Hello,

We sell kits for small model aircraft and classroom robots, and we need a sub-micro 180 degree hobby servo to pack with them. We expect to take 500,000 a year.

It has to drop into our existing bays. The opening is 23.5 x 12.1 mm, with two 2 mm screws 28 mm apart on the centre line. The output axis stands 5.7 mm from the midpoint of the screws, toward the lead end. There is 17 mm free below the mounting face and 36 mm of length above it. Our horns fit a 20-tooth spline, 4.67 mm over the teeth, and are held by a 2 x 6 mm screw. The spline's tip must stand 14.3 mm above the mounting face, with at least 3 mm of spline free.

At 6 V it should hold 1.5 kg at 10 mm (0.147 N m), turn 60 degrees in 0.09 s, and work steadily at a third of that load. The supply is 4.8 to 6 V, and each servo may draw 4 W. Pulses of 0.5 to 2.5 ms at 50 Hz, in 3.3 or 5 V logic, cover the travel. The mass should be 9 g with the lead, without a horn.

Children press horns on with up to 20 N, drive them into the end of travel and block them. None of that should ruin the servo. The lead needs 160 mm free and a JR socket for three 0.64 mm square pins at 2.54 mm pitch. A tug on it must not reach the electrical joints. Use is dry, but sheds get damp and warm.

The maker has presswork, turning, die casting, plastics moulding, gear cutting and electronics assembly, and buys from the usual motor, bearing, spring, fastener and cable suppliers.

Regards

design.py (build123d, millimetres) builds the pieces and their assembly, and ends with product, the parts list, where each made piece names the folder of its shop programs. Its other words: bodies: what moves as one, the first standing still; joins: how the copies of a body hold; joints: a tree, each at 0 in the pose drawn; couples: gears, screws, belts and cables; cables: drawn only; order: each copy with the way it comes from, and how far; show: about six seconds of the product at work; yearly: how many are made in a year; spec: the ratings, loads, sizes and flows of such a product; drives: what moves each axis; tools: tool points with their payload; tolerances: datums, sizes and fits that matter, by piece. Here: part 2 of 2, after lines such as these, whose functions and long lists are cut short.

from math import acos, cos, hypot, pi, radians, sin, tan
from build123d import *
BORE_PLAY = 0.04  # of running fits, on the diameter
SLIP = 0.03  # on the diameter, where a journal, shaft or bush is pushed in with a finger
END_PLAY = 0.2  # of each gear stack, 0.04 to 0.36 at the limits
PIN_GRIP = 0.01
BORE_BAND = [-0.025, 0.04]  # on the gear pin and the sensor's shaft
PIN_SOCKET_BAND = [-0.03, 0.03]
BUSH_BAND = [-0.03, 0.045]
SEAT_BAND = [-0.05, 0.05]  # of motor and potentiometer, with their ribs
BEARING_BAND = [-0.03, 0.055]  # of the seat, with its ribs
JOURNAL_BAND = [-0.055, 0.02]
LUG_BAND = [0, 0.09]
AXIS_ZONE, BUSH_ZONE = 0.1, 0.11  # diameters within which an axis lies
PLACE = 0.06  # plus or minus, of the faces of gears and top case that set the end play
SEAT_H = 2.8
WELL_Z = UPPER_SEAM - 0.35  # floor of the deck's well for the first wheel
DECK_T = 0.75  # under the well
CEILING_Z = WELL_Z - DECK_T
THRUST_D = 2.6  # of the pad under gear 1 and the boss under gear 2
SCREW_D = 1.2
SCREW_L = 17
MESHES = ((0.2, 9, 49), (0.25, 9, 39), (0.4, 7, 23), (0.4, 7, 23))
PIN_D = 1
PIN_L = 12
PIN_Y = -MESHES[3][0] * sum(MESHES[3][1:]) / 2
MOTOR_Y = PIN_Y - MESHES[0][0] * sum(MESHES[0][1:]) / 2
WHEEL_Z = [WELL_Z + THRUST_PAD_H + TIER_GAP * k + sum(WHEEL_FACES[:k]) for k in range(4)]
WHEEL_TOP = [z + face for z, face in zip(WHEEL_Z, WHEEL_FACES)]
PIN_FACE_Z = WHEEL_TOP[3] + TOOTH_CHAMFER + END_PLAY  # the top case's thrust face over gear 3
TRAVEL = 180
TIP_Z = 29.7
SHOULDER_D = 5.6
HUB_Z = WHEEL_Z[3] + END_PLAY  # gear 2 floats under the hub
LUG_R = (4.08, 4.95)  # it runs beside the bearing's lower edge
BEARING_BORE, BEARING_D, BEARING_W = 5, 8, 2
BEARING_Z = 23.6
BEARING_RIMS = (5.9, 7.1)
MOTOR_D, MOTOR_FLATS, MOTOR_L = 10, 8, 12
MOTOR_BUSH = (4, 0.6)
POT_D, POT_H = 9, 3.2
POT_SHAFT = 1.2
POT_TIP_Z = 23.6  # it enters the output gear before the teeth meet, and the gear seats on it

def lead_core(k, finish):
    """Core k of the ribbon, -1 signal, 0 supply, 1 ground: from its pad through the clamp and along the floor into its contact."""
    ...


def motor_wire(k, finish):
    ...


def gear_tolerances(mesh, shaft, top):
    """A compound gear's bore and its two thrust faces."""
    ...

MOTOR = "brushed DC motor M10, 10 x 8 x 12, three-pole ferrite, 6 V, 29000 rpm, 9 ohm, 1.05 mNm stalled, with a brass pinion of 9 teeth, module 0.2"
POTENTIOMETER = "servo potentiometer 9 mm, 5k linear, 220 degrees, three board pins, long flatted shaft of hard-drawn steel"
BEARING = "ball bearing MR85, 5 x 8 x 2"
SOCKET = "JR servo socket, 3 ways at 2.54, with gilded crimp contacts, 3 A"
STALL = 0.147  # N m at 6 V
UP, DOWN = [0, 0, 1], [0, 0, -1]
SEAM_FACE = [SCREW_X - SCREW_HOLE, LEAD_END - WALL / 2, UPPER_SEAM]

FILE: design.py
DECK_SOCKET = [(PIN_D - PIN_GRIP) / 2, PIN_Y, CEILING_Z]
DECK_BORE = [(POT_SHAFT + BORE_PLAY) / 2, 0, WELL_Z]
TOP_SOCKET = [(PIN_D + SLIP) / 2, PIN_Y, BEARING_Z + BEARING_W / 2]
BEARING_SEAT = [0, -(BEARING_D + SLIP) / 2, BEARING_Z + BEARING_W / 2]
HUB_FACE = [THRUST_D / 2, 0, HUB_Z]
JOURNAL = [(BEARING_BORE - SLIP) / 2, 0, BEARING_Z + BEARING_W / 2]

product = {
    "name": "Sub-micro 180 degree hobby servo",
    "yearly": 500000,
    "pieces": {
        "Top case": {"folder": "top_case", "material": "PBT-GF30", "finish": "black plastic"},
        "Middle case": {"folder": "middle_case", "material": "PBT-GF30", "finish": "black plastic"},
        "Bottom cover": {"folder": "bottom_cover", "material": "PBT-GF30", "finish": "black plastic"},
        "First gear": {"folder": "first_gear", "material": "PA6", "finish": "white plastic"},
        "Second gear": {"folder": "second_gear", "material": "PA6-GF30", "finish": "white plastic"},
        "Third gear": {"folder": "third_gear", "material": "PA6-GF30", "finish": "white plastic"},
        "Output gear": {"folder": "output_gear", "material": "PA6-GF30", "finish": "white plastic"},
        "Control board": {"folder": "control_board", "material": "FR4", "finish": "green"},
        "Case screw": {"bought": f"TAPPING {SCREW_D}x{SCREW_L}", "finish": "nickel"},
        "Gear pin": {"bought": f"hardened dowel pin {PIN_D} m6 x {PIN_L}, DIN 6325", "material": "bearing steel 100Cr6", "finish": "steel", "grams": 0.07},
        "Bearing inner ring": {"bought": BEARING, "material": "bearing steel 100Cr6", "finish": "steel", "grams": 0.1},
        "Bearing outer ring": {"bought": BEARING, "material": "bearing steel 100Cr6", "finish": "steel", "grams": 0.16},
        "Motor can": {"bought": MOTOR, "material": "steel", "finish": "nickel", "grams": 2.0},
        "Motor end cap": {"bought": MOTOR, "material": "PBT-GF30", "finish": "black plastic", "grams": 0.15},
        "Motor brush": {"bought": MOTOR, "material": "phosphor bronze", "finish": "brass", "grams": 0.007},
        "Motor rotor": {"bought": MOTOR, "material": "steel", "finish": "copper", "grams": 0.85},
        "Motor pinion": {"bought": MOTOR, "material": "brass C360", "finish": "brass", "grams": 0.025},
        "Potentiometer cup": {"bought": POTENTIOMETER, "material": "bakelite", "finish": "black plastic", "grams": 0.2},
        "Potentiometer track": {"bought": POTENTIOMETER, "material": "carbon on laminate, tinned brass pins", "finish": "tin", "grams": 0.04},
        "Potentiometer shaft": {"bought": POTENTIOMETER, "material": "steel", "finish": "nickel", "grams": 0.18},
        "Socket housing": {"bought": SOCKET, "material": "PBT-GF30", "finish": "black plastic", "grams": 0.25},
        "Socket contact": {"bought": SOCKET, "material": "phosphor bronze", "finish": "gold", "grams": 0.07},
    },
    "bodies": {
        "case": ["Middle case-1"],
        "output": ["Output gear-1", "Potentiometer shaft-1", "Bearing inner ring-1"],
        "third gear": ["Third gear-1"],
        "second gear": ["Second gear-1"],
        "first gear": ["First gear-1"],
        "rotor": ["Motor rotor-1", "Motor pinion-1"],
    },
    # No press fit in plastic holds alone: the motor has its flats and the cover's ring, the potentiometer its key and the board's backstops,
    # the pin two blind sockets, and the bearing the output's shoulder. The output gear is keyed to the sensor's shaft, and a thumb seats it on the tip:
    # a push on the horn goes down that shaft into the cup and leaves gear 2 free, a pull goes through the bearing into the top case.
    "joins": [
        ["Motor can-1", "Middle case-1", "press"],
        ["Potentiometer cup-1", "Middle case-1", "press"],
        ["Gear pin-1", "Middle case-1", "press"],
        ["Motor pinion-1", "Motor rotor-1", "press"],
        ["Bearing outer ring-1", "Top case-1", "press"],
        ["Control board-1", "Potentiometer track-1", "solder"],
    ],
    "joints": [
        # The controller keeps to this range; the lug meets the rib 5 degrees further on.
        {"name": "output", "type": "hinge", "on": "case", "moves": "output", "at": [0, 0, BEARING_Z + BEARING_W / 2], "axis": UP, "range": [-TRAVEL / 2, TRAVEL / 2]},
        {"name": "third gear", "type": "hinge", "on": "case", "moves": "third gear", "at": [0, PIN_Y, WHEEL_TOP[2]], "axis": UP},
        {"name": "second gear", "type": "hinge", "on": "case", "moves": "second gear", "at": [0, 0, WHEEL_TOP[1]], "axis": UP},
        {"name": "first gear", "type": "hinge", "on": "case", "moves": "first gear", "at": [0, PIN_Y, WHEEL_TOP[0]], "axis": UP},
        {"name": "rotor", "type": "hinge", "on": "case", "moves": "rotor", "at": [0, MOTOR_Y, CEILING_Z], "axis": UP},
    ],
    "couples": [
        {"follows": "third gear", "drive": "output", "ratio": -MESHES[3][2] / MESHES[3][1], "between": ["Third gear-1", "Output gear-1"]},
        {"follows": "second gear", "drive": "third gear", "ratio": -MESHES[2][2] / MESHES[2][1], "between": ["Second gear-1", "Third gear-1"]},
        {"follows": "first gear", "drive": "second gear", "ratio": -MESHES[1][2] / MESHES[1][1], "between": ["First gear-1", "Second gear-1"]},
        {"follows": "rotor", "drive": "first gear", "ratio": -MESHES[0][2] / MESHES[0][1], "between": ["Motor pinion-1", "First gear-1"]},
    ],
    # Behind the bridge's 0.28 ohm the motor gives 1.02 mN m, x 254.7 = 0.26 N m. The stall torque needs 0.87 of each mesh, and greased spur gears give 0.9.
    # The speed is 0.09 s per 60 degrees, 111 rpm; without drag, 29000 rpm / 254.7 = 114.
    "drives": [{"joint": "output", "by": ["Motor can-1", "Motor rotor-1"], "rated": 0.05, "peak": STALL, "speed": 667, "brake": False}],
    "tools": [{"on": "Output gear-1", "at": [0, 0, TIP_Z], "payload_kg": 1.5}],
    # Supply rail: 4.8 to 6 V from the host (the parts bear 10), 0.65 A stalled, by the red and black cores (28 AWG) to J1; it feeds bridge U2 and regulator U3.
    # Logic rail: 3.3 V from U3, 10 mA, for controller U1, the logic of U2 and the potentiometer.
    # Command: 0.5 to 2.5 ms pulses at 50 Hz by the white core, in 3.3 or 5 V logic, through R1 to U1.
    # Motor: bridge U2 (1.8 A, with dead time, short-circuit and heat cut-outs) by two wires from M1. Sensor: the potentiometer's three pins stand in RV1; its wiper goes to U1's converter.
    # A stall heats the motor by 3 K a second: after 2 s without movement U1 cuts the drive to a third, the rated torque and 0.45 W.
    # There is no brake, fan, fuse or stop button: the host takes the supply away.
    "cables": [
        lead_core(-1, "white plastic"), lead_core(0, "red plastic"), lead_core(1, "black plastic"),
        motor_wire(0, "red plastic"), motor_wire(1, "white plastic"),
    ],
    "order": [
        {"put": ["Middle case-1"]},
        {"put": ["Potentiometer cup-1", "Potentiometer shaft-1", "Potentiometer track-1"], "from": DOWN, "travel": 20},
        {"put": ["Motor can-1", "Motor rotor-1", "Motor end cap-1", "Motor brush-1", "Motor brush-2", "Motor pinion-1"], "from": DOWN, "travel": 15},
        # The board comes tested, with lead and motor wires on it. Three pins and two motor tags are soldered from below, in the open.
        {"put": ["Control board-1"], "from": DOWN, "travel": 10},
        # The cover's notch slides up round the lead. The servo then stands on the cover, and the potentiometer is centred by its reading.
        {"put": ["Bottom cover-1"], "from": DOWN, "travel": 10},
        {"put": ["Gear pin-1"], "from": UP, "travel": 12},
        {"put": ["First gear-1"], "from": UP, "travel": 12},
        {"put": ["Second gear-1"], "from": UP, "travel": 12},
        {"put": ["Third gear-1"], "from": UP, "travel": 12},
        {"put": ["Output gear-1"], "from": UP, "travel": 10},
        {"group": "top", "steps": [
            {"put": ["Top case-1"]},
            {"put": ["Bearing inner ring-1", "Bearing outer ring-1"], "from": DOWN, "travel": 12},
        ]},
        {"put": ["@top"], "from": UP, "travel": 16},
        {"put": ["Case screw-1", "Case screw-2"], "from": DOWN, "travel": 22},
        {"put": ["Socket housing-1", "Socket contact-1", "Socket contact-2", "Socket contact-3"], "from": UP, "travel": 10},
    ],
    "show": [
        {"move": {"output": 90}, "seconds": 1},
        {"move": {"output": -90}, "seconds": 2},
        {"move": {"output": -30}, "seconds": 0.7},
        {"move": {"output": 45}, "seconds": 1.1},
        {"move": {"output": 0}, "seconds": 1.2},
    ],
    "tolerances": {
        "Middle case": {"datums": [SEAM_FACE, DECK_SOCKET, DECK_BORE], "features": [
            {"at": DECK_SOCKET, "size": PIN_SOCKET_BAND},
            {"at": DECK_BORE, "size": BORE_BAND, "position": AXIS_ZONE},
            {"at": [(MOTOR_BUSH[0] + SLIP) / 2, MOTOR_Y, CEILING_Z + DECK_T / 2], "size": BUSH_BAND, "position": BUSH_ZONE},
            {"at": [0, MOTOR_Y, CEILING_Z - SEAT_H / 2], "d": MOTOR_D + 2 * SLIP, "size": SEAT_BAND},
            {"at": [0, 0, CEILING_Z - SEAT_H / 2], "d": POT_D + 2 * SLIP, "size": SEAT_BAND},
        ]},
        "Top case": {"datums": [SEAM_FACE, BEARING_SEAT, TOP_SOCKET], "features": [
            {"at": BEARING_SEAT, "size": BEARING_BAND},
            {"at": TOP_SOCKET, "size": BORE_BAND, "position": AXIS_ZONE},
            {"at": SEAM_FACE, "place": PLACE},
            {"at": [0, PIN_Y - PIN_D, PIN_FACE_Z], "place": PLACE},
            {"at": [BEARING_RIMS[1] / 2, 0, BEARING_Z + BEARING_W], "place": PLACE},
        ]},
        "First gear": gear_tolerances(0, PIN_D, WHEEL_Z[2]),
        "Second gear": gear_tolerances(1, POT_SHAFT, WHEEL_Z[3]),
        "Third gear": gear_tolerances(2, PIN_D, PIN_FACE_Z - END_PLAY),
        "Output gear": {"datums": [HUB_FACE, JOURNAL], "features": [
            {"at": JOURNAL, "size": JOURNAL_BAND},
            {"at": [0, -(POT_SHAFT + SLIP) / 2, WHEEL_Z[3] + POT_SHAFT], "size": BORE_BAND, "position": AXIS_ZONE},
            {"at": [0, LUG_R[0], BEARING_Z], "size": LUG_BAND},
            {"at": HUB_FACE, "place": PLACE},
            {"at": [(SHOULDER_D + BEARING_BORE) / 4, 0, BEARING_Z - END_PLAY], "place": PLACE},
            {"at": [0, 0, POT_TIP_Z], "place": PLACE},
        ]},
    },
    "spec": {
        "grams": 9,  # with the lead and wires, which weigh 1.1 g
        "volts": 6,
        "watts": 4,
        "loads": [
            {"joint": "output", "newton_metres": STALL},
            {"on": "Output gear-1", "newtons": 14.7, "way": [1, 0, 0], "at": [0, 0, TIP_Z]},  # the stall load on a horn
            {"on": "Output gear-1", "newtons": 20, "way": DOWN, "at": [0, 0, TIP_Z]},  # a horn being pushed on
        ],
        "work": [{"drive": "rotor", "by": "motor", "out": "output", "travel": TRAVEL, "newtons": 1000 * STALL, "rated": 1.05}],
    },
}
